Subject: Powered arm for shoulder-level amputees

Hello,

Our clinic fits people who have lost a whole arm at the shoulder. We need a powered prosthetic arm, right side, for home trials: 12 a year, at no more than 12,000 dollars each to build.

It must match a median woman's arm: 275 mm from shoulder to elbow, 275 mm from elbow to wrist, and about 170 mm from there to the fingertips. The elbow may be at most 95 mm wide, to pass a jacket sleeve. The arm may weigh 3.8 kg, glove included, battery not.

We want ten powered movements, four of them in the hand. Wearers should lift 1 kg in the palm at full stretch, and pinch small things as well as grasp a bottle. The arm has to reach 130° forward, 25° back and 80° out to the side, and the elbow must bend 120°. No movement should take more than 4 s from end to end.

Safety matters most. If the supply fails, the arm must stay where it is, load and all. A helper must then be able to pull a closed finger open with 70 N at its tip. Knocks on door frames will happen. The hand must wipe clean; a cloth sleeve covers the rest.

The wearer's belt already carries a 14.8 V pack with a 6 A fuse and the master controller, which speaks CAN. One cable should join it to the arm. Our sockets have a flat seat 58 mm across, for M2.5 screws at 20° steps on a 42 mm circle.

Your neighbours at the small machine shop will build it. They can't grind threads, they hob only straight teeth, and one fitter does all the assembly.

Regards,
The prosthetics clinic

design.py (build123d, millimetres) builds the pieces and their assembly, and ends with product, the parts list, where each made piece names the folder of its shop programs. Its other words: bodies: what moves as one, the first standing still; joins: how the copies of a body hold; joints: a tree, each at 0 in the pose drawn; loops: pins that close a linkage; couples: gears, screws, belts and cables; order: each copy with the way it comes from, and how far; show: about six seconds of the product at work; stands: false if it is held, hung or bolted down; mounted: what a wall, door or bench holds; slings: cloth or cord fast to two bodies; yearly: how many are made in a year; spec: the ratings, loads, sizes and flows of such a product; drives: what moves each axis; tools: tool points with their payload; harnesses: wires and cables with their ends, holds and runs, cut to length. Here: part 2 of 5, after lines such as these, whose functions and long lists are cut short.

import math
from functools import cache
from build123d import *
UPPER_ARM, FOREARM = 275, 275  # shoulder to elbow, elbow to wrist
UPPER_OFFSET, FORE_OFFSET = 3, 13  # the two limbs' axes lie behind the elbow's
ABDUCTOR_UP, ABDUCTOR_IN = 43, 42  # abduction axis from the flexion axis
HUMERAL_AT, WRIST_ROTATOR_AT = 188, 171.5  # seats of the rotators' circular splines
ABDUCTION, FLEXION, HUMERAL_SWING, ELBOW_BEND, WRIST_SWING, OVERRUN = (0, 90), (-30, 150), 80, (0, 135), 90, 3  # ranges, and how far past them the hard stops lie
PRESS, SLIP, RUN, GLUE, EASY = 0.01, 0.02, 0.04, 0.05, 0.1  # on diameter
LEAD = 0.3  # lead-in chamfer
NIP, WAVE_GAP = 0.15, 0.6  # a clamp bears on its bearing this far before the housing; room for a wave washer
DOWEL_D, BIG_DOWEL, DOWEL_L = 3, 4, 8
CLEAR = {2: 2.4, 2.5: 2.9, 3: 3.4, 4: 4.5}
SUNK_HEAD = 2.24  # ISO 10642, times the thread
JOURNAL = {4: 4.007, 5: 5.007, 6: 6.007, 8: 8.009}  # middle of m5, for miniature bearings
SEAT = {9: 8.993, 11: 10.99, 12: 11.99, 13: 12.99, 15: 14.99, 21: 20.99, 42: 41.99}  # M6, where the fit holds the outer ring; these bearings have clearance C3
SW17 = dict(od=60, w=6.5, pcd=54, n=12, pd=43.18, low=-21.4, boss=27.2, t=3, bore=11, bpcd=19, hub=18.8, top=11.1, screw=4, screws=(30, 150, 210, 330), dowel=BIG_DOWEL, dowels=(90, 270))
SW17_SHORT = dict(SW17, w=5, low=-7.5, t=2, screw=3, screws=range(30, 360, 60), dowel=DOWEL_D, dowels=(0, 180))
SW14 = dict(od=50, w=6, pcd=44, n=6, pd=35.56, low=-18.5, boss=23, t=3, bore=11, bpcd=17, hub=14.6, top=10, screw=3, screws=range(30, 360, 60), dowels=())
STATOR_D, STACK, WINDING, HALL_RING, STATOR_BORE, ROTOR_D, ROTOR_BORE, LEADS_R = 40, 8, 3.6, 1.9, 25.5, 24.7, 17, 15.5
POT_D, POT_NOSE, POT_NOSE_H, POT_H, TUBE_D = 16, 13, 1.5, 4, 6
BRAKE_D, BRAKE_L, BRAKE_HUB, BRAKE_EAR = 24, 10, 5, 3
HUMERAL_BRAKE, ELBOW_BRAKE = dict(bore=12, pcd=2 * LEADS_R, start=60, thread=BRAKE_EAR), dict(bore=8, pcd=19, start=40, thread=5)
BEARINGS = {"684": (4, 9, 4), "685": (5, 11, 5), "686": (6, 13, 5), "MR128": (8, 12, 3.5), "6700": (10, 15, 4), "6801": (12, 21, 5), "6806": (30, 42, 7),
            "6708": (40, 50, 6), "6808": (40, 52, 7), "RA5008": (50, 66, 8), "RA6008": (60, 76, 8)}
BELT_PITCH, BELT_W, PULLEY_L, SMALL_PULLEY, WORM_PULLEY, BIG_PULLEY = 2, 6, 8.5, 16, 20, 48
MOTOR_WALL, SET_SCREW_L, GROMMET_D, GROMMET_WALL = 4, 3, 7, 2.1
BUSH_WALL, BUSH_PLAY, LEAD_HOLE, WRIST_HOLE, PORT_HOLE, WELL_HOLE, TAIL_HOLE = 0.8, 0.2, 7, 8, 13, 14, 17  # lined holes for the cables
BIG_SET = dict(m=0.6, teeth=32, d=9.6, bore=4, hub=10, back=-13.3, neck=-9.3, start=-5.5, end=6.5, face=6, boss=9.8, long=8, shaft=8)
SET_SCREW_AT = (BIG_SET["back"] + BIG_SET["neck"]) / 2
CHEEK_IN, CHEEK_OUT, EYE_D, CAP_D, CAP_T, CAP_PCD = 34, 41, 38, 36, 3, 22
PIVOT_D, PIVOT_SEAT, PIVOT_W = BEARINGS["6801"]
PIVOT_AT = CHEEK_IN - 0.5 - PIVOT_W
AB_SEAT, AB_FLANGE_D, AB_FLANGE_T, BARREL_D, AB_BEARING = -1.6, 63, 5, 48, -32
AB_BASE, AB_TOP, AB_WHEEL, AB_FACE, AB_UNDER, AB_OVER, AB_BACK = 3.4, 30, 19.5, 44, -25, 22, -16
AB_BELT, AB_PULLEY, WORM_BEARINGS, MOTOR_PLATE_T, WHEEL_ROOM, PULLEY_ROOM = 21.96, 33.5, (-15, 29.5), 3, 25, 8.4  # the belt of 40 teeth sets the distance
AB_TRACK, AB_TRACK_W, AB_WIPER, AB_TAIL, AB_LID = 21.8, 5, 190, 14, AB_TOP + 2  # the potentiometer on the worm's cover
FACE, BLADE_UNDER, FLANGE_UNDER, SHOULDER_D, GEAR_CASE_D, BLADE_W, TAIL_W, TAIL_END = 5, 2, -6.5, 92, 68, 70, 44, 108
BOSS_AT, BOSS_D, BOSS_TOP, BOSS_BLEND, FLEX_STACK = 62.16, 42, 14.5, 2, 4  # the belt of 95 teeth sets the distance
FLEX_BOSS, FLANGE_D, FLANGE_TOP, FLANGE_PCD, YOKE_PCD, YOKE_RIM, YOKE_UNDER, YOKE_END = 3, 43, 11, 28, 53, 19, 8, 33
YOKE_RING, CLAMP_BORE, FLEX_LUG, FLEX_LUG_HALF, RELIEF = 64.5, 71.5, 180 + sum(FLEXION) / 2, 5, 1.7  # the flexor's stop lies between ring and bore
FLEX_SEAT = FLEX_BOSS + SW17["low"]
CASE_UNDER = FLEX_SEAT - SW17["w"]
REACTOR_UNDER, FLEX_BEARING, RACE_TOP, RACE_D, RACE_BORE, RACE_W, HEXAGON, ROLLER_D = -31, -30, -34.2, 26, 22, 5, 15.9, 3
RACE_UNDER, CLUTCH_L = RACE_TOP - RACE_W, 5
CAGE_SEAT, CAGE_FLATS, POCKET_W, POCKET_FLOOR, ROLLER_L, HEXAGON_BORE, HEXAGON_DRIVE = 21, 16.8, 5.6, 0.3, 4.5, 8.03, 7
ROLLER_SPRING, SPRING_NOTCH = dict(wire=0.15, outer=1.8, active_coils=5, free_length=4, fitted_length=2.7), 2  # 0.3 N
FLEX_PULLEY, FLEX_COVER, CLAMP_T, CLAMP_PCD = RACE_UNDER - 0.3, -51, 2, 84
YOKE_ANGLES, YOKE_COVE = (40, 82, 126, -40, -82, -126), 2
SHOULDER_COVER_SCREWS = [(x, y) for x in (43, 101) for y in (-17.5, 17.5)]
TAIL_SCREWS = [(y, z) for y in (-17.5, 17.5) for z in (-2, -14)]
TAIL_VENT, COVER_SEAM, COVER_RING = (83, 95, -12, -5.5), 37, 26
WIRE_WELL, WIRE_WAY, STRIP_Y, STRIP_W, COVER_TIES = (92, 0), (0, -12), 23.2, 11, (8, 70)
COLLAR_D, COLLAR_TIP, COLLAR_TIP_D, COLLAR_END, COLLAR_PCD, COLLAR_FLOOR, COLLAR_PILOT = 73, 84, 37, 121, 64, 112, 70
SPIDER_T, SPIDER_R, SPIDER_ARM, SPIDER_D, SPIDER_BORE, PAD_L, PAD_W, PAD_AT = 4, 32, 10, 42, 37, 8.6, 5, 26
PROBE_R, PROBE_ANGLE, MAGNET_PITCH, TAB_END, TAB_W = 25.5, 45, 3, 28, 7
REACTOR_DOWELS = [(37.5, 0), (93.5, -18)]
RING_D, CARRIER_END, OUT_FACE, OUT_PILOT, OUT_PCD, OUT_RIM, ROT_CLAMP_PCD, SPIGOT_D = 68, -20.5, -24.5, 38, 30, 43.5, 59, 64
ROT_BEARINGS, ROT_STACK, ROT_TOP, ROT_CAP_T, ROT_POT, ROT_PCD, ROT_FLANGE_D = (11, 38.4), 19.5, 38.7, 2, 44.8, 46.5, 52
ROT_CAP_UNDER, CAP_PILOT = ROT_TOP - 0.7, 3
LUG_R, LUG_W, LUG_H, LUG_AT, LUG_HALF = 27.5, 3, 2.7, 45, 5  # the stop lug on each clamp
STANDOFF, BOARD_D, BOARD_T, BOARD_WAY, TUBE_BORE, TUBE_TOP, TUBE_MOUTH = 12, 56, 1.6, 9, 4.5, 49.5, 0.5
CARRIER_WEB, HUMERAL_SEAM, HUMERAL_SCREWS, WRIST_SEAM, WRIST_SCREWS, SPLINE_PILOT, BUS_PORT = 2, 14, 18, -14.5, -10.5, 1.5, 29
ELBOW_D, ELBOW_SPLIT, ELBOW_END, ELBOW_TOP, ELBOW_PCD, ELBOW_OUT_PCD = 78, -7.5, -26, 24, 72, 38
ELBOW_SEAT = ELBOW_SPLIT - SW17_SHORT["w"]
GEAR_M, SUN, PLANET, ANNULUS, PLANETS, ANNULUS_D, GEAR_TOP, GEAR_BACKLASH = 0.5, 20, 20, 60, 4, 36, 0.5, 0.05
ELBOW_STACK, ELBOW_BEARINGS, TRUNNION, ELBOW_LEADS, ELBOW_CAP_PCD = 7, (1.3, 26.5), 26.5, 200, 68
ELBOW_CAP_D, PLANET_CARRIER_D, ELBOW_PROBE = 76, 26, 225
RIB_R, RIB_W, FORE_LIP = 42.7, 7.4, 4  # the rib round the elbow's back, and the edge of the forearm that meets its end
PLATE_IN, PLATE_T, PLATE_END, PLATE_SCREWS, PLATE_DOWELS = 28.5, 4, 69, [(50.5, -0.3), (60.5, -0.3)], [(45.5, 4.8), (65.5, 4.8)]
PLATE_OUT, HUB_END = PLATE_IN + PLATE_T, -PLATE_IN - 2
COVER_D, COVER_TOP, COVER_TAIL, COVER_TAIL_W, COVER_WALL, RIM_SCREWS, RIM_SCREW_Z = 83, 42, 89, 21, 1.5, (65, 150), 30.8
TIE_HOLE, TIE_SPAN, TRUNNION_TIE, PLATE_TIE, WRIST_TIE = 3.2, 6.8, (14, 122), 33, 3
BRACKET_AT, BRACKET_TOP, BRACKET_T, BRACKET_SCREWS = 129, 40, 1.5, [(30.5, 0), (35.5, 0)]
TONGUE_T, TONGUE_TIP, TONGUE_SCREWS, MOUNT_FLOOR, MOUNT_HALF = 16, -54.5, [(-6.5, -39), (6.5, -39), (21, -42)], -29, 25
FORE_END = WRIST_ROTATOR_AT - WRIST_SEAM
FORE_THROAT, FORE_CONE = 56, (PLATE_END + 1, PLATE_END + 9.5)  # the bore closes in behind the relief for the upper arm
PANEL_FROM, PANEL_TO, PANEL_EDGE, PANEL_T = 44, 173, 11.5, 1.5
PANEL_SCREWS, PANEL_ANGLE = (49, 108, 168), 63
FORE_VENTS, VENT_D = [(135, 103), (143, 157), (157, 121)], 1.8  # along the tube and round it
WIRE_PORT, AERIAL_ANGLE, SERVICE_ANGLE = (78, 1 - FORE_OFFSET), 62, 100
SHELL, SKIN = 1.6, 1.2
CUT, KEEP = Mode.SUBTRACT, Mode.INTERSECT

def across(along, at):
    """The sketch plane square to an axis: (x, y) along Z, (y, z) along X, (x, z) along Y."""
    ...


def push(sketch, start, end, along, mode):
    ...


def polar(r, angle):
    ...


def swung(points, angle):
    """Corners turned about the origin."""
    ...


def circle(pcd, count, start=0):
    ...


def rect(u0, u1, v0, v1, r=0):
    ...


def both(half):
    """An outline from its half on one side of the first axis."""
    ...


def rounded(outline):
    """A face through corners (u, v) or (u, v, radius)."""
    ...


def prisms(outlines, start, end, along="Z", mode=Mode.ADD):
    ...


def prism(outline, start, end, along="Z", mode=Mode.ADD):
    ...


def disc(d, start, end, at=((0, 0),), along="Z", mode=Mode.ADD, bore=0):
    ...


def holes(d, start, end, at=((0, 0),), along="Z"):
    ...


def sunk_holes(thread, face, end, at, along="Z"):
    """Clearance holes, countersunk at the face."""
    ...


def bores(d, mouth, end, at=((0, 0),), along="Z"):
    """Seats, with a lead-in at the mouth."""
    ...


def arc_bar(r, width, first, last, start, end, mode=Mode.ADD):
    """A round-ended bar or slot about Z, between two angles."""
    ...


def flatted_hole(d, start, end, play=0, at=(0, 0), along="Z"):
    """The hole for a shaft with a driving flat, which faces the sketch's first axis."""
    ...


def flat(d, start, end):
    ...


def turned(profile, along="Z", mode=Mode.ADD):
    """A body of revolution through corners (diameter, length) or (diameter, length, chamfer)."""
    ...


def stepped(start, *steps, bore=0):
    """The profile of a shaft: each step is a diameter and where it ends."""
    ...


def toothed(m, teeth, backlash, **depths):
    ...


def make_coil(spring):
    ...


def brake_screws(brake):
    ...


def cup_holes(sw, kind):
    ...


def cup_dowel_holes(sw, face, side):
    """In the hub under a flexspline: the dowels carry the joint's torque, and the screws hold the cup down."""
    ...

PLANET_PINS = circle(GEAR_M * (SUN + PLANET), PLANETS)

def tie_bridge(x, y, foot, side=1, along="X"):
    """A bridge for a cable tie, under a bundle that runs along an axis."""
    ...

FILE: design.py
def make_abductor_shaft():
    end = AB_WHEEL + BIG_SET["long"] / 2 + 3.5 - AB_SEAT
    with BuildPart() as shaft:
        turned(stepped(-1, (9.5, 0), (JOURNAL[8], end)))
        flat(8, 0, end)
    return shaft.part


def make_worm_shaft():
    """It slips through the worm and both bearings."""
    screw, pulley = -SET_SCREW_AT - WORM_BEARINGS[0], AB_PULLEY - WORM_BEARINGS[0]
    with BuildPart() as shaft:
        turned(stepped(-1, (5.5, 0), (BIG_SET["bore"] - SLIP, pulley + 0.5 + PULLEY_L)))
        flat(4, screw - 3.5, screw + 3.5)
        flat(4, pulley, pulley + 0.5 + PULLEY_L)
    return shaft.part


def make_pivot_cap():
    top = CHEEK_OUT + CAP_T
    with BuildPart() as cap:
        turned([(5, PIVOT_AT), (PIVOT_D + PRESS, PIVOT_AT, LEAD), (PIVOT_D + PRESS, CHEEK_OUT), (CAP_D, CHEEK_OUT), (CAP_D, top, 0.8), (5, top, LEAD)])
        sunk_holes(4, top, CHEEK_OUT, circle(CAP_PCD, 6))
    return cap.part


# ---------------------------------------------------------------- shoulder flexor

YOKE_SCREWS = [polar(YOKE_PCD / 2, a) for a in YOKE_ANGLES]
REACTOR_SCREWS = circle(66.5, 4, 45) + [(86, -17.5), (86, 17.5)]
PROBE_AT, WIPER_AT, AB_WIPER_AT = polar(PROBE_R, PROBE_ANGLE), (-37.5, 0), polar(AB_TRACK, AB_WIPER)
MAGNETS = swung([(PROBE_R, side * MAGNET_PITCH / 2) for side in (-1, 1)], -PROBE_ANGLE)  # one north up, one south up: the field at the probe changes sign with the torque


def make_yoke():
    r, eye, swing = EYE_D / 2, [(ABDUCTOR_UP, ABDUCTOR_IN)], (FLEXION[1] - FLEXION[0]) / 2 + OVERRUN
    with BuildPart() as hollow:
        with BuildSketch(Plane.XY.offset(FLANGE_TOP)), Locations((40, 0)):
            SlotCenterToCenter(80, 2 * CHEEK_IN)
        extrude(amount=60)
        fillet(hollow.edges().group_by(Axis.Z)[0], YOKE_COVE)
    with BuildPart() as yoke:
        prism([(-CHEEK_OUT, YOKE_UNDER), (36, YOKE_UNDER, 6), (ABDUCTOR_UP + r, ABDUCTOR_IN - 9, r), (ABDUCTOR_UP + r, ABDUCTOR_IN + r, r - 0.5), (ABDUCTOR_UP - 9, ABDUCTOR_IN + r, r),
               (-10, YOKE_RIM, 20), (-CHEEK_OUT, YOKE_RIM)], -CHEEK_OUT, CHEEK_OUT, "Y")
        prism(both([(-CHEEK_OUT, CHEEK_OUT, CHEEK_OUT - 0.1), (70, CHEEK_OUT)]), 0, 70, mode=KEEP)
        add(hollow.part, mode=CUT)
        prism(rect(YOKE_END, 80, -CHEEK_IN, CHEEK_IN, 8.5), 0, YOKE_RIM, mode=CUT)
        disc(160, 0, BOSS_TOP + 0.5, mode=CUT, bore=2 * CHEEK_OUT - 0.6)  # passes over the motor's boss
        for side in (-1, 1):
            prism([(-2, YOKE_RIM, 3.2), (30, YOKE_RIM, 3.2), (20, 40, 3.2)], side * (CHEEK_IN + 2.5), side * CHEEK_OUT, "Y", CUT)
            arc_bar(CHEEK_IN + 3.4, 3.4, side * 105, side * 170, YOKE_UNDER, YOKE_RIM - 2, CUT)  # the rim is hollowed from below
        with BuildSketch(Plane.XY.offset(FACE)):  # a ring clamps the bearing's inner ring, and a sector on it meets the clamp's lug
            Circle(CLAMP_BORE / 2 - 0.35)
            add(rounded(both([*swung([(28, FLEX_LUG_HALF), (60, FLEX_LUG_HALF)], swing), (-60, 60)])), mode=KEEP)
            Circle(YOKE_RING / 2)
            with Locations(*both(swung([(YOKE_RING / 2, FLEX_LUG_HALF - RELIEF)], swing))):
                Circle(RELIEF, mode=CUT)
        extrude(amount=YOKE_UNDER - FACE)
        bores(FLANGE_D + SLIP, FACE, FLANGE_TOP)
        holes(CLEAR[4], FACE, FLANGE_TOP, YOKE_SCREWS)
        holes(4, YOKE_UNDER, YOKE_RIM, [WIPER_AT])
        holes(PIVOT_D + RUN, -CHEEK_OUT, CHEEK_OUT, eye, "Y")
        screws = [(ABDUCTOR_UP + u, ABDUCTOR_IN + v) for u, v in circle(CAP_PCD, 6, 90)]
        holes(CLEAR[4], -CHEEK_OUT, 0, screws, "Y")
        holes(4, CHEEK_IN, CHEEK_OUT, [*screws, (ABDUCTOR_UP + AB_WIPER_AT[1], ABDUCTOR_IN + AB_WIPER_AT[0])], "Y")
    return yoke.part


def keyhole(d, width, end, blend, start, stop, mode=Mode.ADD, corner=0.0):
    """A round head that blends into a straight tail along X."""
    with BuildSketch(across("Z", start)) as sketch:
        Circle(d / 2)
        Rectangle(end, width, align=(Align.MIN, Align.CENTER))
        fillet(sketch.vertices().filter_by(lambda v: 1 < v.X < end - 1 and abs(v.Y) > 1), blend)
        if corner:
            fillet(sketch.vertices().group_by(Axis.X)[-1], corner)
    push(sketch.sketch, start, stop, "Z", mode)


def motor_case(end):
    return rounded(both([(BOSS_AT - TAIL_W / 2, TAIL_W / 2, TAIL_W / 2 - 0.5), (end, TAIL_W / 2)]))


def gear_case(start, stop, end):
    """The waisted outline round gear and motor, with an ear for each of the four screws round the gear."""
    with BuildSketch(across("Z", start)) as sketch:
        Circle(GEAR_CASE_D / 2)
        with Locations(*REACTOR_SCREWS[:4]):
            Circle(4.2)
        Rectangle(BOSS_AT, 20, align=(Align.MIN, Align.CENTER))
        add(motor_case(end))
        fillet(sketch.vertices().filter_by(lambda v: -GEAR_CASE_D / 2 + 1 < v.X < BOSS_AT - 5 and abs(v.Y) > 1), 5.2)
    push(sketch.sketch, start, stop, "Z", Mode.ADD)


def make_shoulder_housing():
    motor, seat = [(BOSS_AT, 0)], FACE - BEARINGS["RA6008"][2]
    with BuildPart() as housing:
        keyhole(SHOULDER_D, BLADE_W, TAIL_END, 60, BLADE_UNDER, FACE)
        for d, under in ((SHOULDER_D - 3, seat), (81, FLANGE_UNDER)):
            with BuildSketch(Plane.XY.offset(under)) as flange:
                Circle(d / 2)
                add(motor_case(TAIL_END))
                fillet(flange.vertices().filter_by(lambda v: abs(math.hypot(v.X, v.Y) - d / 2) < 0.01 and abs(v.Y) > 1), 4.2)
            extrude(amount=BLADE_UNDER - under)
        gear_case(CASE_UNDER, BLADE_UNDER, TAIL_END)
        disc(BOSS_D, FACE, BOSS_TOP, motor)
        chamfer(housing.edges().sort_by(Axis.Z)[-1], 1)
        fillet(housing.edges().filter_by(GeomType.CIRCLE).filter_by(lambda e: abs(e.radius - BOSS_D / 2) < 0.01).sort_by(Axis.Z)[0], BOSS_BLEND)
        bores(BEARINGS["RA6008"][1], FACE, seat)
        holes(71, seat - 2, seat)
        holes(GEAR_CASE_D - 3.5, CASE_UNDER + 10, seat)
        holes(SW17["od"] + 0.1, CASE_UNDER, seat)  # the circular spline floats against its pads
        bores(STATOR_D + GLUE, CASE_UNDER, FLEX_STACK, motor)
        holes(STATOR_D - 2.4, FLEX_STACK, FLEX_STACK + 4.5, motor)
        disc(STATOR_D - 2.4, FLEX_STACK, BOSS_TOP - 1.5, motor, mode=CUT, bore=13)
        bores(9 + PRESS, FLEX_STACK + 4.5, FLEX_STACK + 8.5 + WAVE_GAP, motor)
        prism(rect(BOSS_AT, TAIL_END - 3, -14.3, 14.3, 5.2), CASE_UNDER, FLEX_STACK - STACK, mode=CUT)  # the wires' well
        prism(rect(84, TAIL_END - 3, -14.3, 14.3, 5.2), CASE_UNDER, FACE - 2, mode=CUT)
        holes(TAIL_HOLE, TAIL_END - 6, TAIL_END, [WIRE_WAY], "X")
        prism(rect(*TAIL_VENT, 3.2), -TAIL_W / 2, -14, "Y", CUT)
        holes(4, TAIL_END - 11, TAIL_END, TAIL_SCREWS, "X")
        holes(2.5, FACE, FACE - 8, circle(CLAMP_PCD, 6, 30))
        holes(3, CASE_UNDER, CASE_UNDER + 8, REACTOR_SCREWS)
        holes(DOWEL_D - PRESS, CASE_UNDER, CASE_UNDER + 6, REACTOR_DOWELS)
    return housing.part


def make_shoulder_clamp():
    top, lip, lug = FACE + CLAMP_T, BEARINGS["RA6008"][1] - 0.2, YOKE_RING + 1
    with BuildPart() as clamp:
        turned([(lug, FACE + NIP), (CLAMP_BORE, FACE + NIP), (CLAMP_BORE, FACE), (lip, FACE), (lip, FACE + NIP), (SHOULDER_D - 1, FACE + NIP), (SHOULDER_D - 1, top, 0.5), (lug, top)])
        with BuildSketch(Plane.XY.offset(FACE)):  # leaves the stop lug
            Circle(CLAMP_BORE / 2)
            add(rounded(swung(rect(20, 40, -FLEX_LUG_HALF, FLEX_LUG_HALF), FLEX_LUG)), mode=CUT)
            with Locations(*swung(both([(CLAMP_BORE / 2 - 0.6, FLEX_LUG_HALF + RELIEF)]), FLEX_LUG)):
                Circle(RELIEF)
        extrude(amount=CLAMP_T, mode=CUT)
        holes(BOSS_D + 2 * BOSS_BLEND, FACE, top, [(BOSS_AT, 0)])
        sunk_holes(2.5, top, FACE, circle(CLAMP_PCD, 6, 30))
    return clamp.part


def make_shoulder_hub():
    bore, _, width = BEARINGS["RA6008"]
    seat = FACE - width
    with BuildPart() as hub:
        turned([(45, seat - 1.5), (64.5, seat - 1.5), (64.5, seat), (bore + PRESS, seat), (bore + PRESS, FACE - NIP, LEAD), (FLANGE_D, FACE - NIP), (FLANGE_D, FLANGE_TOP, 0.8),
                (SEAT[13], FLANGE_TOP, LEAD), (SEAT[13], FLANGE_TOP - 5), (11, FLANGE_TOP - 5), (11, FLANGE_TOP - 5.5), (8, FLANGE_TOP - 5.5), (8, FLEX_BOSS - 2.5),
                (SW17["bore"] - SLIP, FLEX_BOSS - 2.5, LEAD), (SW17["bore"] - SLIP, FLEX_BOSS), (45, FLEX_BOSS)])
        holes(4, seat - 1.5, FACE, YOKE_SCREWS)
        holes(4, FLEX_BOSS, FLEX_BOSS + 7.2, cup_holes(SW17, "screws"))
        cup_dowel_holes(SW17, FLEX_BOSS, 1)
        holes(5, seat - 1.5, FLEX_BOSS, [polar(YOKE_PCD / 2 - 0.25, side * a) for a in (8, 24, 61, 104, 141, 156, 172) for side in (-1, 1)])
        holes(2.2, FLANGE_TOP, FLANGE_TOP - 5, circle(FLANGE_PCD, 12, 15))  # for a pin spanner
        holes(4.5, FLANGE_TOP, FLANGE_TOP - 4, circle(FLANGE_D - 7, 8))
    return hub.part


def spider_pocket(face, floor):
    """Room for the spider, its pads and its tab."""
    holes(SPIDER_D + 1, face, floor)
    reach, half = SPIDER_R + 0.4, SPIDER_ARM / 2 + PAD_W - 0.3  # the pads are squeezed
    for turn in (0, 90):
        prism(swung(rect(-reach, reach, -half, half, 2), turn), face, floor, mode=CUT)
        prism(swung(rect(-TAB_END - 0.5, TAB_END + 0.5, -TAB_W / 2 - 1.5, TAB_W / 2 + 1.5, 2), PROBE_ANGLE + turn), face, floor, mode=CUT)


def make_spider():
    with BuildPart() as spider:
        with BuildSketch() as plan:
            Circle(SPIDER_D / 2)
            Rectangle(2 * SPIDER_R, SPIDER_ARM)
            Rectangle(SPIDER_ARM, 2 * SPIDER_R)
            add(rounded(swung(rect(0, TAB_END, -TAB_W / 2, TAB_W / 2), -PROBE_ANGLE)))
            fillet(plan.vertices(), 1.6)
            Circle(SPIDER_BORE / 2, mode=CUT)
        extrude(amount=SPIDER_T)
        holes(3, 0, SPIDER_T, circle(SW17["pcd"], 4))
        holes(2 + GLUE, SPIDER_T - 2, SPIDER_T, MAGNETS)
    return spider.part


def make_elastic_pad():
    with BuildPart() as pad:
        prism(rect(-PAD_L / 2, PAD_L / 2, -PAD_W / 2, PAD_W / 2, 0.5), 0, SPIDER_T)
    return pad.part


def make_reactor_plate():
    motor = [(BOSS_AT, 0)]
    with BuildPart() as plate:
        keyhole(GEAR_CASE_D + 7, TAIL_W + 2, TAIL_END - 1, 20, REACTOR_UNDER, CASE_UNDER - SPIDER_T - 0.1)
        gear_case(REACTOR_UNDER, CASE_UNDER, TAIL_END - 1)
        disc(RACE_D + 5, RACE_UNDER, REACTOR_UNDER)
        disc(16, RACE_UNDER + 0.5, REACTOR_UNDER, motor)
        spider_pocket(CASE_UNDER, CASE_UNDER - SPIDER_T - 0.1)
        prism(rect(43, 104, -14, 14, 5.2), CASE_UNDER, CASE_UNDER - SPIDER_T - 0.1, mode=CUT)
        holes(21, CASE_UNDER, FLEX_BEARING)
        bores(SEAT[12], FLEX_BEARING, FLEX_BEARING - 3.5)
        holes(10.8, FLEX_BEARING, RACE_TOP)
        bores(RACE_D, RACE_UNDER, RACE_TOP)
        bores(11 + SLIP, CASE_UNDER - SPIDER_T - 0.1, RACE_UNDER + 1.5, motor)
        holes(9, CASE_UNDER, RACE_UNDER, motor)
        holes(WELL_HOLE, CASE_UNDER, REACTOR_UNDER, [WIRE_WELL])
        holes(4 + GLUE, CASE_UNDER, REACTOR_UNDER, [PROBE_AT])
        sunk_holes(3, REACTOR_UNDER, CASE_UNDER, REACTOR_SCREWS)
        bores(DOWEL_D + SLIP, CASE_UNDER, REACTOR_UNDER, REACTOR_DOWELS)
        holes(2.5, REACTOR_UNDER, CASE_UNDER, SHOULDER_COVER_SCREWS)
    return plate.part


def make_shoulder_cover():
    with BuildPart() as cover:
        keyhole(GEAR_CASE_D, TAIL_W + 2, TAIL_END - 1, 20, FLEX_COVER, REACTOR_UNDER, corner=6)
        fillet(cover.edges().group_by(Axis.Z)[0], 2)
        keyhole(GEAR_CASE_D - 2 * SHELL, TAIL_W + 2 - 2 * SHELL, TAIL_END - 1 - SHELL, 20 + SHELL, FLEX_COVER + SHELL, REACTOR_UNDER, CUT, 6 - SHELL)
        disc(8.6, FLEX_COVER + 1, REACTOR_UNDER, SHOULDER_COVER_SCREWS)
        holes(5.2, FLEX_COVER, REACTOR_UNDER - 3, SHOULDER_COVER_SCREWS)
        holes(CLEAR[2.5], FLEX_COVER, REACTOR_UNDER, SHOULDER_COVER_SCREWS)
        prism(rect(WIRE_WELL[0] - 5, TAIL_END + 9, -4, 4, 3.5), FLEX_COVER, REACTOR_UNDER, mode=CUT)  # slips over the trunk
        disc(COVER_RING, FLEX_COVER, FLEX_COVER + 0.5, mode=CUT, bore=COVER_RING - 2)
        prism(rect(COVER_SEAM, COVER_SEAM + 0.8, -40, 40), FLEX_COVER, FLEX_COVER + 0.5, mode=CUT)
        for x in COVER_TIES:
            tie_bridge(x, 0, FLEX_COVER, -1)
    return cover.part


def make_flexor_shaft():
    end = RACE_UNDER - CLUTCH_L + 0.2
    with BuildPart() as shaft:
        turned(stepped(end, (HEXAGON_DRIVE, RACE_UNDER), (JOURNAL[8], FLEX_SEAT), (10, FLEX_SEAT + 2), (JOURNAL[6], FLANGE_TOP)))
        flat(HEXAGON_DRIVE, end, RACE_UNDER)
        flat(8, RACE_UNDER, FLEX_SEAT)
        holes(3, end, end + 9)
        holes(3.5, FLANGE_TOP, FLANGE_TOP - 12)
    return shaft.part


def make_clutch_washer():
    """Its rim is the pulley's journal, and takes the belt's pull off the cage."""
    with BuildPart() as washer:
        turned(stepped(-CLUTCH_L - CLAMP_T, (CAGE_SEAT - EASY, -CLUTCH_L)))
        sunk_holes(3, -CLUTCH_L - CLAMP_T, -CLUTCH_L, [(0, 0)])
    return washer.part


def make_flexor_rotor_shaft():
    end = FLEX_PULLEY - PULLEY_L
    with BuildPart() as shaft:
        turned(stepped(end, (JOURNAL[5], RACE_UNDER + 6.5), (6.6, FLEX_STACK - STACK - 1), (ROTOR_BORE + 2, FLEX_STACK - STACK), (ROTOR_BORE - GLUE, FLEX_STACK),
                       (5.4, FLEX_STACK + 4.5), (JOURNAL[4], FLEX_STACK + 8.5)))
        flat(5, end, FLEX_PULLEY + 0.5)
    return shaft.part


def make_clutch_race():
    with BuildPart() as race:
        turned(stepped(0, (RACE_D + 3 * PRESS, RACE_W), bore=RACE_BORE))
    return race.part


def hexagon(flats):
    return circle(flats / math.cos(math.pi / 6), 6, 30)


ROLLER_U = (HEXAGON + ROLLER_D) / 2
ROLLER_V = math.sqrt(((RACE_BORE - ROLLER_D) / 2) ** 2 - ROLLER_U ** 2)  # along its flat, to where it touches the race
ROLLER_MIDDLE, WEDGES = POCKET_FLOOR + ROLLER_L / 2, [(Rot(0, 0, 60 * k), (-1) ** k) for k in range(6)]


def make_clutch_hexagon(flats=HEXAGON, bore=HEXAGON_BORE):
    """Springs keep three rollers in the wedge for each way round. The wedge is 5.9 degrees, and locks from a friction of 0.052; clutch grease gives 0.1.
    The ground bore centres the ground flats on the shaft, and the flatted hole under it only drives."""
    with BuildPart() as cam:
        prism(hexagon(flats), -CLUTCH_L, RACE_W - 0.2)
        disc(9.6, 0, RACE_W + 0.7)
        flatted_hole(HEXAGON_DRIVE, -CLUTCH_L, 0, EASY)
        holes(bore, -0.5, RACE_W + 0.7)
    return cam.part


def make_roller_spring():
    return make_coil(ROLLER_SPRING)


def spring_notches():
    return [turn * Plane((RACE_BORE / 2, -side * POCKET_W / 2, ROLLER_MIDDLE), z_dir=(1, 0, 0)).location for turn, side in WEDGES]


def make_clutch_cage():
    """When the motor turns it, it meets the three locking rollers after 2 degrees and pushes them out of their wedges, and after 6 it drives the hexagon."""
    with BuildPart() as cage:
        turned([(0, 0.1 - CLUTCH_L), (CAGE_SEAT - GLUE, 0.1 - CLUTCH_L, LEAD), (CAGE_SEAT - GLUE, -0.3), (RACE_BORE - 0.4, -0.3), (RACE_BORE - 0.4, RACE_W - 0.3), (0, RACE_W - 0.3)])
        prism(hexagon(CAGE_FLATS), -CLUTCH_L, RACE_W, mode=CUT)
        with BuildSketch(Plane.XY.offset(POCKET_FLOOR)):
            with PolarLocations(RACE_BORE / 2, 6):
                Rectangle(8, POCKET_W)
        extrude(amount=RACE_W, mode=CUT)
        with Locations(*spring_notches()):
            Cylinder(SPRING_NOTCH / 2, 8, mode=CUT)
    return cage.part


COLLAR_SCREWS = circle(COLLAR_PCD, 6, -30)[:5]


def make_shoulder_collar():
    with BuildPart() as collar:
        turned([(0, COLLAR_TIP), (COLLAR_TIP_D, COLLAR_TIP), (COLLAR_D, TAIL_END), (COLLAR_D, COLLAR_END, 0.4), (COLLAR_PILOT, COLLAR_END, LEAD), (COLLAR_PILOT, COLLAR_FLOOR),
                (0, COLLAR_FLOOR)], "X")
        prism(rect(-40, 40, -40, FACE + 0.6), COLLAR_TIP, TAIL_END, "X", CUT)
        prism([(-19, 9, 3.2), (19, 9, 3.2), (8, 21, 3.2), (-8, 21, 3.2)], 93, COLLAR_FLOOR, "X", CUT)
        prism([(-27, 9, 3.2), (27, 9, 3.2), (12, 26.5, 3.2), (-12, 26.5, 3.2)], 101, COLLAR_FLOOR, "X", CUT)
        prism(rect(-11, 11, -28, 1, 5.2), TAIL_END, COLLAR_FLOOR, "X", CUT)  # the wires' way
        holes(CLEAR[4], TAIL_END, COLLAR_FLOOR, TAIL_SCREWS, "X")
        holes(6, TAIL_END - 2, COLLAR_FLOOR, [(STRIP_Y + 2, FACE)], "X")
        holes(6.4, COLLAR_TIP, TAIL_END, COLLAR_SCREWS, "X")
        holes(CLEAR[3], TAIL_END, COLLAR_FLOOR, COLLAR_SCREWS, "X")
    return collar.part


# ---------------------------------------------------------------- humeral and wrist rotators

def radial_holes(z, outside, inside, thread, tapped):
    """Four screws square to the axis Z."""
    for along in "XY":
        for way in (-1, 1):
            if tapped:
                holes(thread, way * outside, way * inside, [(0, z)], along)
            else:
                holes(SUNK_HEAD * thread, way * outside, way * (outside + 2), [(0, z)], along)
                sunk_holes(thread, way * outside, way * inside, [(0, z)], along)


CONTROL_HOLES = [(1, -28, 39, 2.2), (1, -28, 30, 2.2), (1, 24, 58, 4.2), (-1, 14, 55, 2.2), (-1, 14, 47, 2.2)]  # side, y, z, diameter

def make_control_housing():
    seam, top = HUMERAL_AT - COLLAR_END, HUMERAL_AT - COLLAR_FLOOR
    with BuildPart() as housing:
        turned([(SPIGOT_D + 2, HUMERAL_SEAM, LEAD), (RING_D + 2.5, HUMERAL_SEAM, 0.5), (COLLAR_D, seam, 0.4), (COLLAR_PILOT - EASY, seam), (COLLAR_PILOT - EASY, top, LEAD),
                (COLLAR_PCD - 6, top, LEAD), (COLLAR_PCD - 6, top - 5), (RING_D - 0.6, top - 5), (RING_D - 0.6, seam - 2), (RING_D + 1, seam - 2), (RING_D + 1, BUS_PORT + 6),
                (RING_D, BUS_PORT + 6), (RING_D, HUMERAL_SEAM + 8), (SPIGOT_D + 2, HUMERAL_SEAM + 8)])
        holes(3, top, top - 5, [(z, y) for y, z in COLLAR_SCREWS])
        radial_holes(HUMERAL_SCREWS, RING_D / 2 + 1, 30, 2.5, False)
        holes(GROMMET_D, -30, -40, [(0, BUS_PORT)], "Y")  # the bus leaves here
        for side, y, z, d in CONTROL_HOLES:
            holes(d, 0, side * 40, [(y, z)], "X")
    return housing.part


def carrier_bore(recess):
    """The inside of both carriers, from the motor's end to the output's."""
    _, seat, width = BEARINGS["6808"]
    shoulder = CARRIER_END + width
    hollow = [(50, -CARRIER_WEB - 0.5), (recess, -CARRIER_WEB - 0.5), (recess, shoulder + 1), (50, shoulder + 1)] if recess else []
    return [(SW14["od"] + SLIP, SPLINE_PILOT, LEAD), (SW14["od"] + SLIP, 0), (37, 0), (37, -CARRIER_WEB), (50, -CARRIER_WEB), *hollow, (50, shoulder), (seat, shoulder), (seat, CARRIER_END, LEAD)]


def windows(outlines, floor):
    """The same windows on four sides of the axis Z."""
    for along in "XY":
        for way in (-1, 1):
            prisms(outlines, way * floor, way * 40, along, CUT)


def make_humeral_carrier():
    top, d = HUMERAL_SEAM + 8, SPIGOT_D + 2 - EASY
    with BuildPart() as carrier:
        turned([*carrier_bore(RING_D - 4), (RING_D - 1, CARRIER_END, LEAD), (RING_D - 1, 7), (RING_D + 1, 8), (RING_D + 1, HUMERAL_SEAM, 0.8), (d, HUMERAL_SEAM), (d, top, LEAD),
                (RING_D - 8, top), (RING_D - 8, HUMERAL_SEAM), (RING_D - 4, HUMERAL_SEAM), (RING_D - 4, SPLINE_PILOT)])
        rows = ((-11.8, -7.8), (-6.3, -2.8))
        windows([rect(-4, 4, *row, 1.5) for row in rows], 29)
        windows([rect(u, u + 7, *row, 1.5) for row in rows for u in (-19.5, 12.5)], 23.7)
        holes(CLEAR[3], -CARRIER_WEB, 0, circle(SW14["pcd"], 6))
        holes(2.5, CARRIER_END, CARRIER_END + 8, circle(ROT_CLAMP_PCD, 6, 15))
        holes(4.2, CARRIER_END, CARRIER_END + 7, [p for k, p in enumerate(circle(ROT_CLAMP_PCD + 1, 24, 15)) if k % 4])
        radial_holes(HUMERAL_SCREWS, 34, 28, 2.5, True)
    return carrier.part


def make_wrist_carrier():
    with BuildPart() as carrier:
        turned([*carrier_bore(0), (RING_D, CARRIER_END, 0.8), (RING_D, WRIST_SEAM, 0.4), (SPIGOT_D - EASY, WRIST_SEAM), (SPIGOT_D - EASY, WRIST_SEAM + 8, LEAD), (53, WRIST_SEAM + 8), (53, SPLINE_PILOT)])
        holes(CLEAR[3], -CARRIER_WEB, 0, circle(SW14["pcd"], 6))
        holes(2.5, CARRIER_END, CARRIER_END + 7.5, circle(ROT_CLAMP_PCD, 6, 15))
        holes(4.2, WRIST_SEAM + 1.5, WRIST_SEAM + 8, [p for k, p in enumerate(circle(58, 24)) if k % 6 and k % 4 != 1])
        radial_holes(WRIST_SCREWS, 34, 24, 2.5, True)
    return carrier.part


ROT_CLAMP = CARRIER_END - 3


def clamp_lip():
    """Bears on the main bearing's outer ring."""
    lip = BEARINGS["6808"][1] - 0.2
    return [(48.5, CARRIER_END), (lip, CARRIER_END), (lip, CARRIER_END - NIP)]


def stop_lug():
    arc_bar(LUG_R, LUG_W, LUG_AT - LUG_HALF, LUG_AT + LUG_HALF, ROT_CLAMP, ROT_CLAMP - LUG_H)


def stop_slot(swing):
    half = swing + OVERRUN + LUG_HALF - math.degrees(LEAD / LUG_R)
    arc_bar(LUG_R, LUG_W + 2 * LEAD, LUG_AT - half, LUG_AT + half, ROT_CLAMP, ROT_CLAMP - LUG_H - LEAD, CUT)


def make_humeral_clamp():
    with BuildPart() as clamp:
        turned([*clamp_lip(), (RING_D, CARRIER_END - NIP, LEAD), (RING_D, ROT_CLAMP, LEAD), (48.5, ROT_CLAMP)])
        stop_lug()
        holes(5, CARRIER_END, ROT_CLAMP, circle(RING_D + 1, 12))
        sunk_holes(2.5, ROT_CLAMP, CARRIER_END, circle(ROT_CLAMP_PCD, 6, 15))
    return clamp.part


def make_wrist_clamp():
    with BuildPart() as clamp:
        turned([*clamp_lip(), (RING_D, CARRIER_END - NIP, 0.8), (RING_D, ROT_CLAMP - 7.5, LEAD), (RING_D - 3, ROT_CLAMP - 7.5), (RING_D - 3, ROT_CLAMP), (48.5, ROT_CLAMP)])
        stop_lug()
        windows([rect(u, u + 15, ROT_CLAMP - 5.5, ROT_CLAMP - 0.5, 1.5) for u in (-19.5, 4.5)], 25)
        sunk_holes(2.5, ROT_CLAMP, CARRIER_END, circle(ROT_CLAMP_PCD, 6, 15))
    return clamp.part


def make_rotator_hub():
    bore, _, width = BEARINGS["6808"]
    seat, low = CARRIER_END + width, SW14["low"]
    with BuildPart() as hub:
        turned([(TUBE_D + GLUE, OUT_FACE), (OUT_PILOT - EASY, OUT_FACE, LEAD), (OUT_PILOT - EASY, CARRIER_END + 0.2), (bore + PRESS, CARRIER_END + 0.2, LEAD), (bore + PRESS, seat),
                (OUT_RIM, seat), (OUT_RIM, seat + 1.5), (37, seat + 1.5), (37, low), (SW14["bore"] - SLIP, low), (SW14["bore"] - SLIP, low + 2.5, LEAD), (TUBE_D + GLUE, low + 2.5)])
        holes(3, OUT_FACE, low, circle(SW14["bpcd"], 6, 30) + circle(OUT_PCD, 6))
    return hub.part


def make_motor_housing():
    foot, seat = SW14["w"], ROT_BEARINGS[0]
    with BuildPart() as housing:
        turned([(37, foot), (SW14["od"] + SLIP, foot), (SW14["od"] + SLIP, foot - SPLINE_PILOT, LEAD), (ROT_FLANGE_D + 0.4, foot - SPLINE_PILOT), (ROT_FLANGE_D + 0.4, foot + 1),
                (SW14["od"], foot + 1), (SW14["od"], foot + 7), (STATOR_D + 2.5, foot + 7), (STATOR_D + 2.5, ROT_TOP - 4), (ROT_FLANGE_D, ROT_TOP - 4), (ROT_FLANGE_D, ROT_TOP),
                (STATOR_D + GLUE, ROT_TOP, LEAD), (STATOR_D + GLUE, ROT_STACK), (STATOR_D - 2.4, ROT_STACK), (STATOR_D - 2.4, seat + 4), (SEAT[15], seat + 4, LEAD), (SEAT[15], seat), (13.4, seat),
                (13.4, seat - 0.7), (37, seat - 0.7)])
        disc(STATOR_D - 2.4, seat + 0.6, seat + 4, mode=CUT, bore=18)
        holes(3, foot, foot + 5.8, circle(SW14["pcd"], 6))
        holes(3.5, foot, foot + 5.8, [p for k, p in enumerate(circle(SW14["pcd"], 18)) if k % 3])
        holes(2.5, ROT_TOP, ROT_TOP - 4, circle(ROT_PCD, 6, 30))
    return housing.part


def make_motor_cap():
    """A pilot ring in the stator's bore centres the rotor's upper bearing."""
    top, floor, ring = ROT_TOP + ROT_CAP_T, ROT_BEARINGS[1] + 4 + WAVE_GAP, 2 * LEADS_R + LEAD_HOLE + 0.2
    with BuildPart() as cap:
        turned([(15 + PRESS, ROT_CAP_UNDER, LEAD), (ring, ROT_CAP_UNDER), (ring, ROT_TOP - CAP_PILOT), (STATOR_D + SLIP, ROT_TOP - CAP_PILOT, LEAD), (STATOR_D + SLIP, ROT_TOP),
                (ROT_FLANGE_D, ROT_TOP), (ROT_FLANGE_D, top), (19, top), (19, ROT_POT), (POT_NOSE + GLUE, ROT_POT), (POT_NOSE + GLUE, floor), (15 + PRESS, floor)])
        holes(CLEAR[2.5], ROT_TOP, top, circle(ROT_PCD, 6, 30))
        holes(LEAD_HOLE, ROT_CAP_UNDER, top, circle(2 * LEADS_R, 3))
        sunk_holes(2, top, ROT_CAP_UNDER, brake_screws(HUMERAL_BRAKE))
    return cap.part


def make_rotator_shaft():
    with BuildPart() as shaft:
        turned(stepped(-2.2, (10 + PRESS, -1.1), (9.6, 0), (10 + PRESS, ROT_BEARINGS[0] + 4), (11.5, ROT_STACK - 1), (ROTOR_BORE + 2, ROT_STACK), (ROTOR_BORE - GLUE, ROT_STACK + STACK),
                       (HUMERAL_BRAKE["bore"], ROT_BEARINGS[1]), (10 + PRESS, ROT_BEARINGS[1] + 4), bore=6.8))
        flat(10, -2.2, ROT_BEARINGS[0])
        flat(HUMERAL_BRAKE["bore"], ROT_STACK + STACK, ROT_BEARINGS[1])
    return shaft.part


def make_sensor_tube():
    with BuildPart() as tube:
        turned([(TUBE_BORE, OUT_FACE, TUBE_MOUTH), (TUBE_D, OUT_FACE), (TUBE_D, TUBE_TOP), (TUBE_BORE, TUBE_TOP, TUBE_MOUTH)])  # both mouths are eased for the wires
    return tube.part


def make_joint_board():
    with BuildPart() as board:
        disc(BOARD_D, 0, BOARD_T, bore=5)
        holes(BOARD_WAY, 0, BOARD_T, [(LEADS_R, 0)])
        holes(2.7, 0, BOARD_T, circle(ROT_PCD, 3, 90))
    return board.part


def output_socket():
    """Sits on a rotator's hub and clamps its bearing's inner ring."""
    return [(OUT_PILOT, OUT_FACE - NIP), (OUT_PILOT, CARRIER_END, LEAD), (OUT_RIM, CARRIER_END), (OUT_RIM, OUT_FACE + 0.5)]


def make_humeral_mount():
    elbow = [(-UPPER_OFFSET, HUMERAL_AT - UPPER_ARM)]
    with BuildPart() as mount:
        turned([(0, OUT_FACE - NIP), *output_socket(), (RING_D - 2, OUT_FACE + 0.5, LEAD), (RING_D - 2, MOUNT_FLOOR), (RING_D - 5, -53, 2), (0, -53)])
        stop_slot(HUMERAL_SWING)
        holes(ELBOW_D + 0.6, -40, 40, elbow, "X")
        prism([(-34, -25), (-15, -50), (-15, -60), (-40, -60), (-40, -25)], -40, 40, "X", CUT)  # room for the folded forearm
        for x0, x1 in ((-40, ELBOW_SPLIT - 6), (ELBOW_SPLIT, ELBOW_SPLIT + TONGUE_T + RUN), (MOUNT_HALF, 40)):
            prism(rect(x0, x1, -40, 40), MOUNT_FLOOR, -60, mode=CUT)
        holes(6.4, MOUNT_FLOOR, -60, circle(OUT_PCD, 6))
        holes(CLEAR[3], OUT_FACE, MOUNT_FLOOR, circle(OUT_PCD, 6))
        holes(14, OUT_FACE, MOUNT_FLOOR)
        prism(rect(15.2, MOUNT_HALF - 1.5, -17, 17, 3.2), MOUNT_FLOOR, -60, mode=CUT)
        holes(CLEAR[4], -40, 0, TONGUE_SCREWS, "X")
        holes(4, 0, 40, TONGUE_SCREWS, "X")
        holes(CLEAR[4], 21, 40, TONGUE_SCREWS[2:], "X")
    return mount.part


def make_wire_saddle():
    with BuildPart() as saddle:
        prism([(-7, MOUNT_FLOOR - 0.2, 1), (11, MOUNT_FLOOR - 0.2, 1), (9, -44.5, 1), (-9, -44.5, 1)], MOUNT_HALF, PLATE_OUT + 1, "X")
        prism(rect(PLATE_OUT - 2.5, PLATE_OUT - 0.5, -37, -33), -12, 12, "Y", CUT)  # for a cable tie
    return saddle.part


# ---------------------------------------------------------------- elbow

ELBOW_SCREWS, ELBOW_DOWELS = circle(ELBOW_PCD, 4, 38) + circle(ELBOW_PCD, 4, 52), circle(ELBOW_PCD - 2, 2, 45)
ELBOW_WAY = polar(LEADS_R + 0.4, ELBOW_LEADS)
TONGUE_HOLES = [(HUMERAL_AT - UPPER_ARM - z, y + UPPER_OFFSET) for y, z in TONGUE_SCREWS]


def make_elbow_housing():
    """The rotor's sun drives four planets, whose carrier is the wave generator."""
    floor, top, tip, posts = ELBOW_SPLIT + 6, ELBOW_SPLIT + TONGUE_T, TONGUE_TIP, circle(ELBOW_CAP_PCD, 4)
    with BuildPart() as housing:
        disc(ELBOW_D, ELBOW_SPLIT, ELBOW_TOP + 2)
        bores(ELBOW_CAP_D, ELBOW_TOP + 2, ELBOW_TOP)
        with BuildSketch(Plane.XY.offset(ELBOW_SPLIT)) as tongue:
            Circle(RIB_R + RIB_W / 2)
            add(rounded(swung(rect(-60, FORE_LIP, 20, 60), OVERRUN - ELBOW_BEND[0])), mode=KEEP)  # the rib's end stops the straight forearm
            Circle(ELBOW_D / 2)
            add(rounded([(-30, -10), (tip, -10, 5), (tip, 30, 8), (-20, 30)]))
            fillet(tongue.vertices().filter_by(lambda v: abs(math.hypot(v.X, v.Y) - ELBOW_D / 2) < 0.1 and v.X < 10 or abs(v.Y - 30) < 0.1 and v.X > -40), 3.2)
        extrude(amount=TONGUE_T)
        prisms([[(tip - 1, z + side * 1.8), (tip + 1.8, z - side), (tip - 1, z - side)] for z, side in ((ELBOW_SPLIT, 1), (top, -1))], -15, 35, "Y", CUT)  # lead the tongue into its slot
        arc_bar(RIB_R - 0.4, RIB_W - 2, 98, 143, ELBOW_SPLIT, top - 2, CUT)
        holes(2.2, ELBOW_SPLIT, top, [polar(RIB_R, a) for a in (101, 140)])
        with BuildSketch(Plane.XY.offset(floor)) as hollow:
            Circle(ELBOW_D / 2 - 1.2)
            with PolarLocations(ELBOW_CAP_PCD / 2 + 3, 4):
                SlotOverall(13, 5.4, mode=CUT)
            fillet(hollow.vertices().filter_by(lambda v: math.hypot(v.X, v.Y) > ELBOW_D / 2 - 1.3), 3.1)
            Circle(STATOR_D / 2 + 1.5, mode=CUT)
        extrude(amount=ELBOW_TOP - floor, mode=CUT)
        holes(STATOR_D + 6, ELBOW_STACK + STACK, ELBOW_TOP)
        turned([(0, ELBOW_SPLIT), (ANNULUS_D, ELBOW_SPLIT), (ANNULUS_D, GEAR_TOP), (9, GEAR_TOP), (9, ELBOW_BEARINGS[0]), (SEAT[11], ELBOW_BEARINGS[0]), (SEAT[11], ELBOW_BEARINGS[0] + 4, LEAD), (15, ELBOW_BEARINGS[0] + 4),
                (15, GEAR_TOP + 2), (STATOR_D - 2.4, GEAR_TOP + 2), (STATOR_D - 2.4, ELBOW_STACK), (STATOR_D + GLUE, ELBOW_STACK), (STATOR_D + GLUE, ELBOW_TOP), (0, ELBOW_TOP)], mode=CUT)
        spider_pocket(ELBOW_SPLIT, ELBOW_SPLIT + SPIDER_T + 0.1)
        holes(2.5, ELBOW_SPLIT, floor, ELBOW_SCREWS)
        holes(DOWEL_D - PRESS, ELBOW_SPLIT, floor, ELBOW_DOWELS)
        holes(4 + GLUE, ELBOW_SPLIT, floor, [polar(PROBE_R, ELBOW_PROBE)])
        holes(2.5, ELBOW_TOP, ELBOW_TOP - 8, posts)
        holes(4.1, ELBOW_SPLIT, ELBOW_TOP, TONGUE_HOLES)
    return housing.part


def make_elbow_ring():
    _, seat, width = BEARINGS["RA5008"]
    with BuildPart() as ring:
        turned([(seat, ELBOW_END, LEAD), (ELBOW_D, ELBOW_END, LEAD), (ELBOW_D, ELBOW_SPLIT, LEAD), (SW17["od"] + 0.1, ELBOW_SPLIT, LEAD), (SW17["od"] + 0.1, ELBOW_SEAT),
                (62, ELBOW_SEAT), (62, ELBOW_END + width), (seat, ELBOW_END + width)])
        with BuildSketch(Plane.XY.offset(ELBOW_END)) as plan:  # an ear for each pair of screws
            Circle(seat / 2 + 2)
            with PolarLocations(ELBOW_D / 2, 4, 45):
                Rectangle(14, 15)
            fillet(plan.vertices().filter_by(lambda v: math.hypot(v.X, v.Y) < ELBOW_D / 2 and abs(v.Y) > 1), 3.2)
        extrude(amount=ELBOW_SPLIT - ELBOW_END, mode=KEEP)
        holes(CLEAR[2.5], ELBOW_END, ELBOW_SPLIT, ELBOW_SCREWS)
        bores(DOWEL_D + SLIP, ELBOW_SPLIT, ELBOW_SPLIT - 6, ELBOW_DOWELS)
    return ring.part


def make_elbow_clamp():
    lip = BEARINGS["RA5008"][1] - 0.2
    with BuildPart() as clamp:
        turned([(62, ELBOW_END), (lip, ELBOW_END), (lip, ELBOW_END - NIP), (ELBOW_D + 1, ELBOW_END - NIP), (ELBOW_D + 1, ELBOW_END - CLAMP_T, LEAD), (62, ELBOW_END - CLAMP_T)])
        sunk_holes(2.5, ELBOW_END - CLAMP_T, ELBOW_END, ELBOW_SCREWS)
    return clamp.part


def make_elbow_hub():
    bore, _, width = BEARINGS["RA5008"]
    seat, low = ELBOW_END + width, ELBOW_SEAT + SW17_SHORT["low"]
    with BuildPart() as hub:
        turned([(0, HUB_END), (12 - SLIP, HUB_END, LEAD), (12 - SLIP, ELBOW_END + NIP), (bore + PRESS, ELBOW_END + NIP, LEAD), (bore + PRESS, seat), (54, seat), (54, seat + 1.5), (45, seat + 1.5), (45, low),
                (SW17["bore"] - SLIP, low), (SW17["bore"] - SLIP, seat + 1.5, LEAD), (5.4, seat + 1.5), (5.4, ELBOW_SEAT), (4 - SLIP, ELBOW_SEAT), (4 - SLIP, ELBOW_SEAT + 4, LEAD), (0, ELBOW_SEAT + 4)])
        holes(3, ELBOW_END, low, cup_holes(SW17_SHORT, "screws") + circle(ELBOW_OUT_PCD, 6))
        cup_dowel_holes(SW17_SHORT, low, -1)
        holes(3, HUB_END, HUB_END + 8)
    return hub.part


def make_elbow_cap():
    seat, ties = ELBOW_BEARINGS[1], [TRUNNION_TIE[0] + side * TIE_SPAN / 2 for side in (-1, 1)]
    with BuildPart() as cap:
        turned([(0, seat + 4 + WAVE_GAP), (9 + PRESS, seat + 4 + WAVE_GAP), (9 + PRESS, seat, LEAD), (BRAKE_D + RUN, seat), (BRAKE_D + RUN, ELBOW_TOP), (ELBOW_CAP_D - SLIP, ELBOW_TOP, LEAD),
                (ELBOW_CAP_D - SLIP, ELBOW_TOP + 2, LEAD), (43, ELBOW_TOP + 2), (43, TRUNNION), (40 + PRESS, TRUNNION), (40 + PRESS, PLATE_OUT, LEAD), (TUBE_D, PLATE_OUT),
                (TUBE_D, COVER_TOP, LEAD), (0, COVER_TOP)])
        holes(LEAD_HOLE, ELBOW_TOP, PLATE_OUT, [ELBOW_WAY])
        holes(10, ELBOW_TOP, PLATE_OUT, [polar(13, a) for a in (-20, 80)])
        holes(2.2, COVER_TOP, COVER_TOP - 3)
        holes(TIE_HOLE, ELBOW_TOP, PLATE_OUT, [polar(r, TRUNNION_TIE[1]) for r in ties])
        prism(swung(rect(ties[0] - 1.8, ties[1] + 1.8, -1.8, 1.8, 1.7), TRUNNION_TIE[1]), ELBOW_TOP, seat + 2, mode=CUT)  # the tie passes over the brake
        sunk_holes(2, PLATE_OUT, seat, brake_screws(ELBOW_BRAKE))
        sunk_holes(2.5, ELBOW_TOP + 2, ELBOW_TOP, circle(ELBOW_CAP_PCD, 4))
    return cap.part


def make_elbow_rotor_shaft():
    hub = ELBOW_STACK + STACK + 1
    with BuildPart() as shaft:
        turned(stepped(ELBOW_SPLIT + 0.3, (JOURNAL[5], ELBOW_BEARINGS[0] + 5), (6.6, ELBOW_STACK), (ROTOR_BORE - GLUE, ELBOW_STACK + STACK), (ROTOR_BORE + 2, hub),
                       (ELBOW_BRAKE["bore"], hub + BRAKE_HUB), (5.4, ELBOW_BEARINGS[1]), (JOURNAL[4], ELBOW_BEARINGS[1] + 4)))
        flat(ELBOW_BRAKE["bore"], hub, hub + BRAKE_HUB)
        flat(5, ELBOW_SPLIT, GEAR_TOP - 0.3)
    return shaft.part


GEAR_W = GEAR_TOP - 0.3 - ELBOW_SPLIT


def make_sun_gear():
    with BuildPart() as sun:  # apart from the rotor's shaft, so that the hob runs out
        extrude(toothed(GEAR_M, SUN, GEAR_BACKLASH), GEAR_W - 0.3, dir=(0, 0, 1))
        flatted_hole(5, 0, GEAR_W, EASY)
    return sun.part


def make_planet_gear():
    with BuildPart() as planet:
        extrude(toothed(GEAR_M, PLANET, GEAR_BACKLASH), GEAR_W, dir=(0, 0, 1))
        holes(3 + RUN, 0, GEAR_W)
    return planet.part


def make_planet_carrier():
    (_, seat, width), d, top = BEARINGS["684"], PLANET_CARRIER_D - RUN, SW17_SHORT["w"] - 0.3
    with BuildPart() as carrier:
        turned([(SEAT[seat], 0, LEAD), (d, 0, LEAD), (d, top, LEAD), (7.6, top), (7.6, width), (SEAT[seat], width)])
        holes(3 - PRESS, 0, top, PLANET_PINS)
    return carrier.part


def annulus_gaps():
    return Rot(0, 0, 180 / ANNULUS) * toothed(GEAR_M, ANNULUS, -GEAR_BACKLASH, tip=1.25, root=0.85)


def make_ring_gear():
    with BuildPart() as ring:
        turned(stepped(0, (ANNULUS_D - GLUE, GEAR_W)))
        extrude(annulus_gaps(), GEAR_W, dir=(0, 0, 1), mode=CUT)
    return ring.part


def rim_screws(side):
    """Heads of the screws that hold a cover to the rim of its plate."""
    return [Plane((*polar(COVER_D / 2, a), side * RIM_SCREW_Z), z_dir=polar(1, a)).location for a in RIM_SCREWS]


def elbow_plate(side):
    inner, outer = side * PLATE_IN, side * PLATE_OUT
    with BuildSketch(across("Z", inner)) as plan:
        Circle(ELBOW_D / 2)
        with Locations((PLATE_END / 2, 1)):
            RectangleRounded(PLATE_END, 15, 4)
        fillet(plan.vertices().filter_by(lambda v: abs(math.hypot(v.X, v.Y) - ELBOW_D / 2) < 0.1 and v.X > 0), 4)
    push(plan.sketch, inner, outer, "Z", Mode.ADD)
    sunk_holes(4, outer, inner, PLATE_SCREWS)
    holes(9, inner, outer, [polar(32.5, a) for a in (24, 44, 87, 108, *[BRACKET_AT] * (side < 0), *range(171, 335, 20))])
    with Locations(*rim_screws(side)):
        Cylinder(1, 16, mode=CUT)


def make_inner_plate():
    with BuildPart() as plate:
        elbow_plate(1)
        bores(BEARINGS["6708"][1] + SLIP, PLATE_IN, PLATE_OUT)  # slips over the bearing, which finds its own place along the axis
        holes(2, PLATE_IN, PLATE_OUT, swung(BRACKET_SCREWS, BRACKET_AT))
        holes(TIE_HOLE, PLATE_IN, PLATE_OUT, [(PLATE_TIE, side * TIE_SPAN / 2) for side in (-1, 1)])
    return plate.part


def make_outer_plate():
    with BuildPart() as plate:
        elbow_plate(-1)
        disc(54, -PLATE_IN, ELBOW_END, bore=28)  # clamps the bearing's inner ring
        bores(12, ELBOW_END, -PLATE_OUT)
        holes(DOWEL_D + SLIP, -PLATE_OUT, -PLATE_IN, PLATE_DOWELS)  # the dowels carry the elbow's torque
        holes(9, -PLATE_OUT, ELBOW_END, circle(ELBOW_OUT_PCD + 1, 6, 30))
        sunk_holes(3, -PLATE_OUT, ELBOW_END, circle(ELBOW_OUT_PCD, 6))
    return plate.part


def make_sensor_bracket():
    """Holds the elbow's potentiometer from the inner plate, over the wires"""
    with BuildPart() as bracket:
        keyhole(POT_D + 4, 8, ELBOW_D / 2 - 0.5, 4, BRACKET_TOP - BRACKET_T, BRACKET_TOP)
        prism(rect(27.5, ELBOW_D / 2 - 0.5, -4, 4), PLATE_OUT, BRACKET_TOP)
        holes(POT_D + GLUE, PLATE_OUT, BRACKET_TOP)
        sunk_holes(2, BRACKET_TOP, PLATE_OUT, BRACKET_SCREWS)
    return bracket.part


def elbow_cover():
    inside = COVER_TOP - COVER_WALL
    with BuildPart() as cover:
        keyhole(COVER_D, COVER_TAIL_W, COVER_TAIL, 12, PLATE_OUT, COVER_TOP, corner=COVER_TAIL_W / 2 - 0.5)
        fillet(cover.edges().group_by(Axis.Z)[-1], 2.5)
        keyhole(COVER_D - 2 * COVER_WALL, COVER_TAIL_W - 2 * COVER_WALL, COVER_TAIL - COVER_WALL, 12 + COVER_WALL, PLATE_OUT, inside, CUT, COVER_TAIL_W / 2 - 2)
        holes(RING_D + 0.4, 36, COVER_TAIL + 1, [(FORE_OFFSET, 0)], "X")
        holes(RING_D + 2.4, 33, PANEL_FROM + 0.5, [(FORE_OFFSET, 0)], "X")
        with BuildSketch(Plane.XY.offset(PLATE_IN - 1.5)):  # a skirt round the plate's rim
            Polygon((0, 0), *(polar(80, a) for a in (RIM_SCREWS[0] - 8, 95, RIM_SCREWS[1] + 8)), align=None)
            Circle(COVER_D / 2, mode=KEEP)
            Circle(ELBOW_D / 2, mode=CUT)
        extrude(amount=PLATE_T + 3)
        holes(ELBOW_D + 1.8, 0, PLATE_IN)
        with Locations(*rim_screws(1)):
            CounterSinkHole(CLEAR[2] / 2, SUNK_HEAD, 3, 90)
    return cover.part


def make_inner_cover():
    shell = elbow_cover()
    with BuildPart() as cover:
        add(shell)
        holes(POT_NOSE + 0.8, PLATE_OUT, COVER_TOP)
        holes(1.5, PLATE_OUT, COVER_TOP, [(15, 30)])
        prism([(0, 0), *(polar(60, a) for a in (163, 200, 240, 280, 318))], PLATE_OUT, PLATE_OUT + 5.5, mode=CUT)  # the bus sweeps through here
    return cover.part


def make_outer_cover():
    shell = mirror(elbow_cover(), Plane.XY)
    with BuildPart() as cover:
        add(shell)
        disc(9, -COVER_TOP, HUB_END)
        sunk_holes(3, -COVER_TOP, HUB_END, [(0, 0)])
    return cover.part


# ---------------------------------------------------------------- forearm

def panel_screws():
    return [Plane((x, *polar(RING_D / 2 + PANEL_T, a)), z_dir=(0, *polar(1, a))).location for a in (PANEL_ANGLE, -PANEL_ANGLE) for x in PANEL_SCREWS]


def forearm_vents():
    return [Plane((x, *polar(RING_D / 2, a)), z_dir=(0, *polar(1, a))).location for x, a in FORE_VENTS]


def forearm_bore(less=0.0):
    return [(SPIGOT_D - less, FORE_END, LEAD), (SPIGOT_D - less, FORE_CONE[1]), (FORE_THROAT - less, FORE_CONE[0]), (FORE_THROAT - less, PLATE_END), (0, PLATE_END)]


def make_forearm_frame():
    elbow = [(0, -FORE_OFFSET)]
    with BuildPart() as frame:
        turned([(0, FORE_LIP), (RING_D - 6, FORE_LIP), (RING_D + 2, PANEL_FROM - 3), (RING_D + 2, PANEL_FROM - 0.3), (RING_D, PANEL_FROM - 0.3), (RING_D, FORE_END, 0.4), *forearm_bore()], "X")
        prism(both([(-40, 22), (-3, 22, 6), (3, 33, 6.5), (20, 25.5, 20), (28.7, 9, 20)]), 0, PLATE_END, "X", CUT)  # leaves a pad under each plate
        holes(COVER_D + 1, -40, 40, elbow)
        prism([(0, -40), (82, -40), (80, -35), (58, -24.5, 20), (0, -20)], -40, 40, mode=CUT)  # room for the upper arm: it runs out in a closed, flat wall
        prism(rect(PANEL_FROM + 9, PANEL_TO - 9, -27, 27, 6.5), 12, 40, "Y", CUT)  # hatch to the board
        for side in (-1, 1):
            prism(rect(0, PLATE_END + 0.3, -40, 8.6 - FORE_OFFSET, 4), side * PLATE_IN, side * 40, mode=CUT)
            holes(4, side * PLATE_IN, side * 19, [(x, y - FORE_OFFSET) for x, y in PLATE_SCREWS])
            for along in "YZ":
                sunk_holes(2.5, side * RING_D / 2, side * 30, [(WRIST_ROTATOR_AT - WRIST_SCREWS, 0)], along)
        holes(DOWEL_D - PRESS, -PLATE_IN, -19, [(x, y - FORE_OFFSET) for x, y in PLATE_DOWELS])
        with Locations(*panel_screws()):
            Cylinder(1, 18, mode=CUT)
        holes(PORT_HOLE, 15, 40, [WIRE_PORT])
        for window in (rect(156, 174, -6, 2, 1.5), rect(153, 162, -29, -25, 1.5), rect(164, 171, -29, -25.5, 1.5), rect(101, 104.2, -19, -6, 1.5), rect(100, 105.2, -21.5, -16, 2.4)):
            prism(window, 10, 40, mode=CUT)
        with Locations(*forearm_vents()):
            Cylinder(VENT_D / 2, 8, mode=CUT)
    return frame.part


def make_port_bush():
    d = PORT_HOLE - BUSH_PLAY
    with BuildPart() as bush:
        disc(PORT_HOLE + 3, 15, 40, [WIRE_PORT])
        turned([(0, FORE_END), *forearm_bore()], "X", KEEP)
        disc(d, 15, 40, [WIRE_PORT])
        disc(RING_D, 0, FORE_END, along="X", mode=KEEP)
        turned([(0, FORE_END), *forearm_bore(2 * BUSH_WALL)], "X", CUT)
        holes(d - 2 * BUSH_WALL, 15, 40, [WIRE_PORT])
    return bush.part
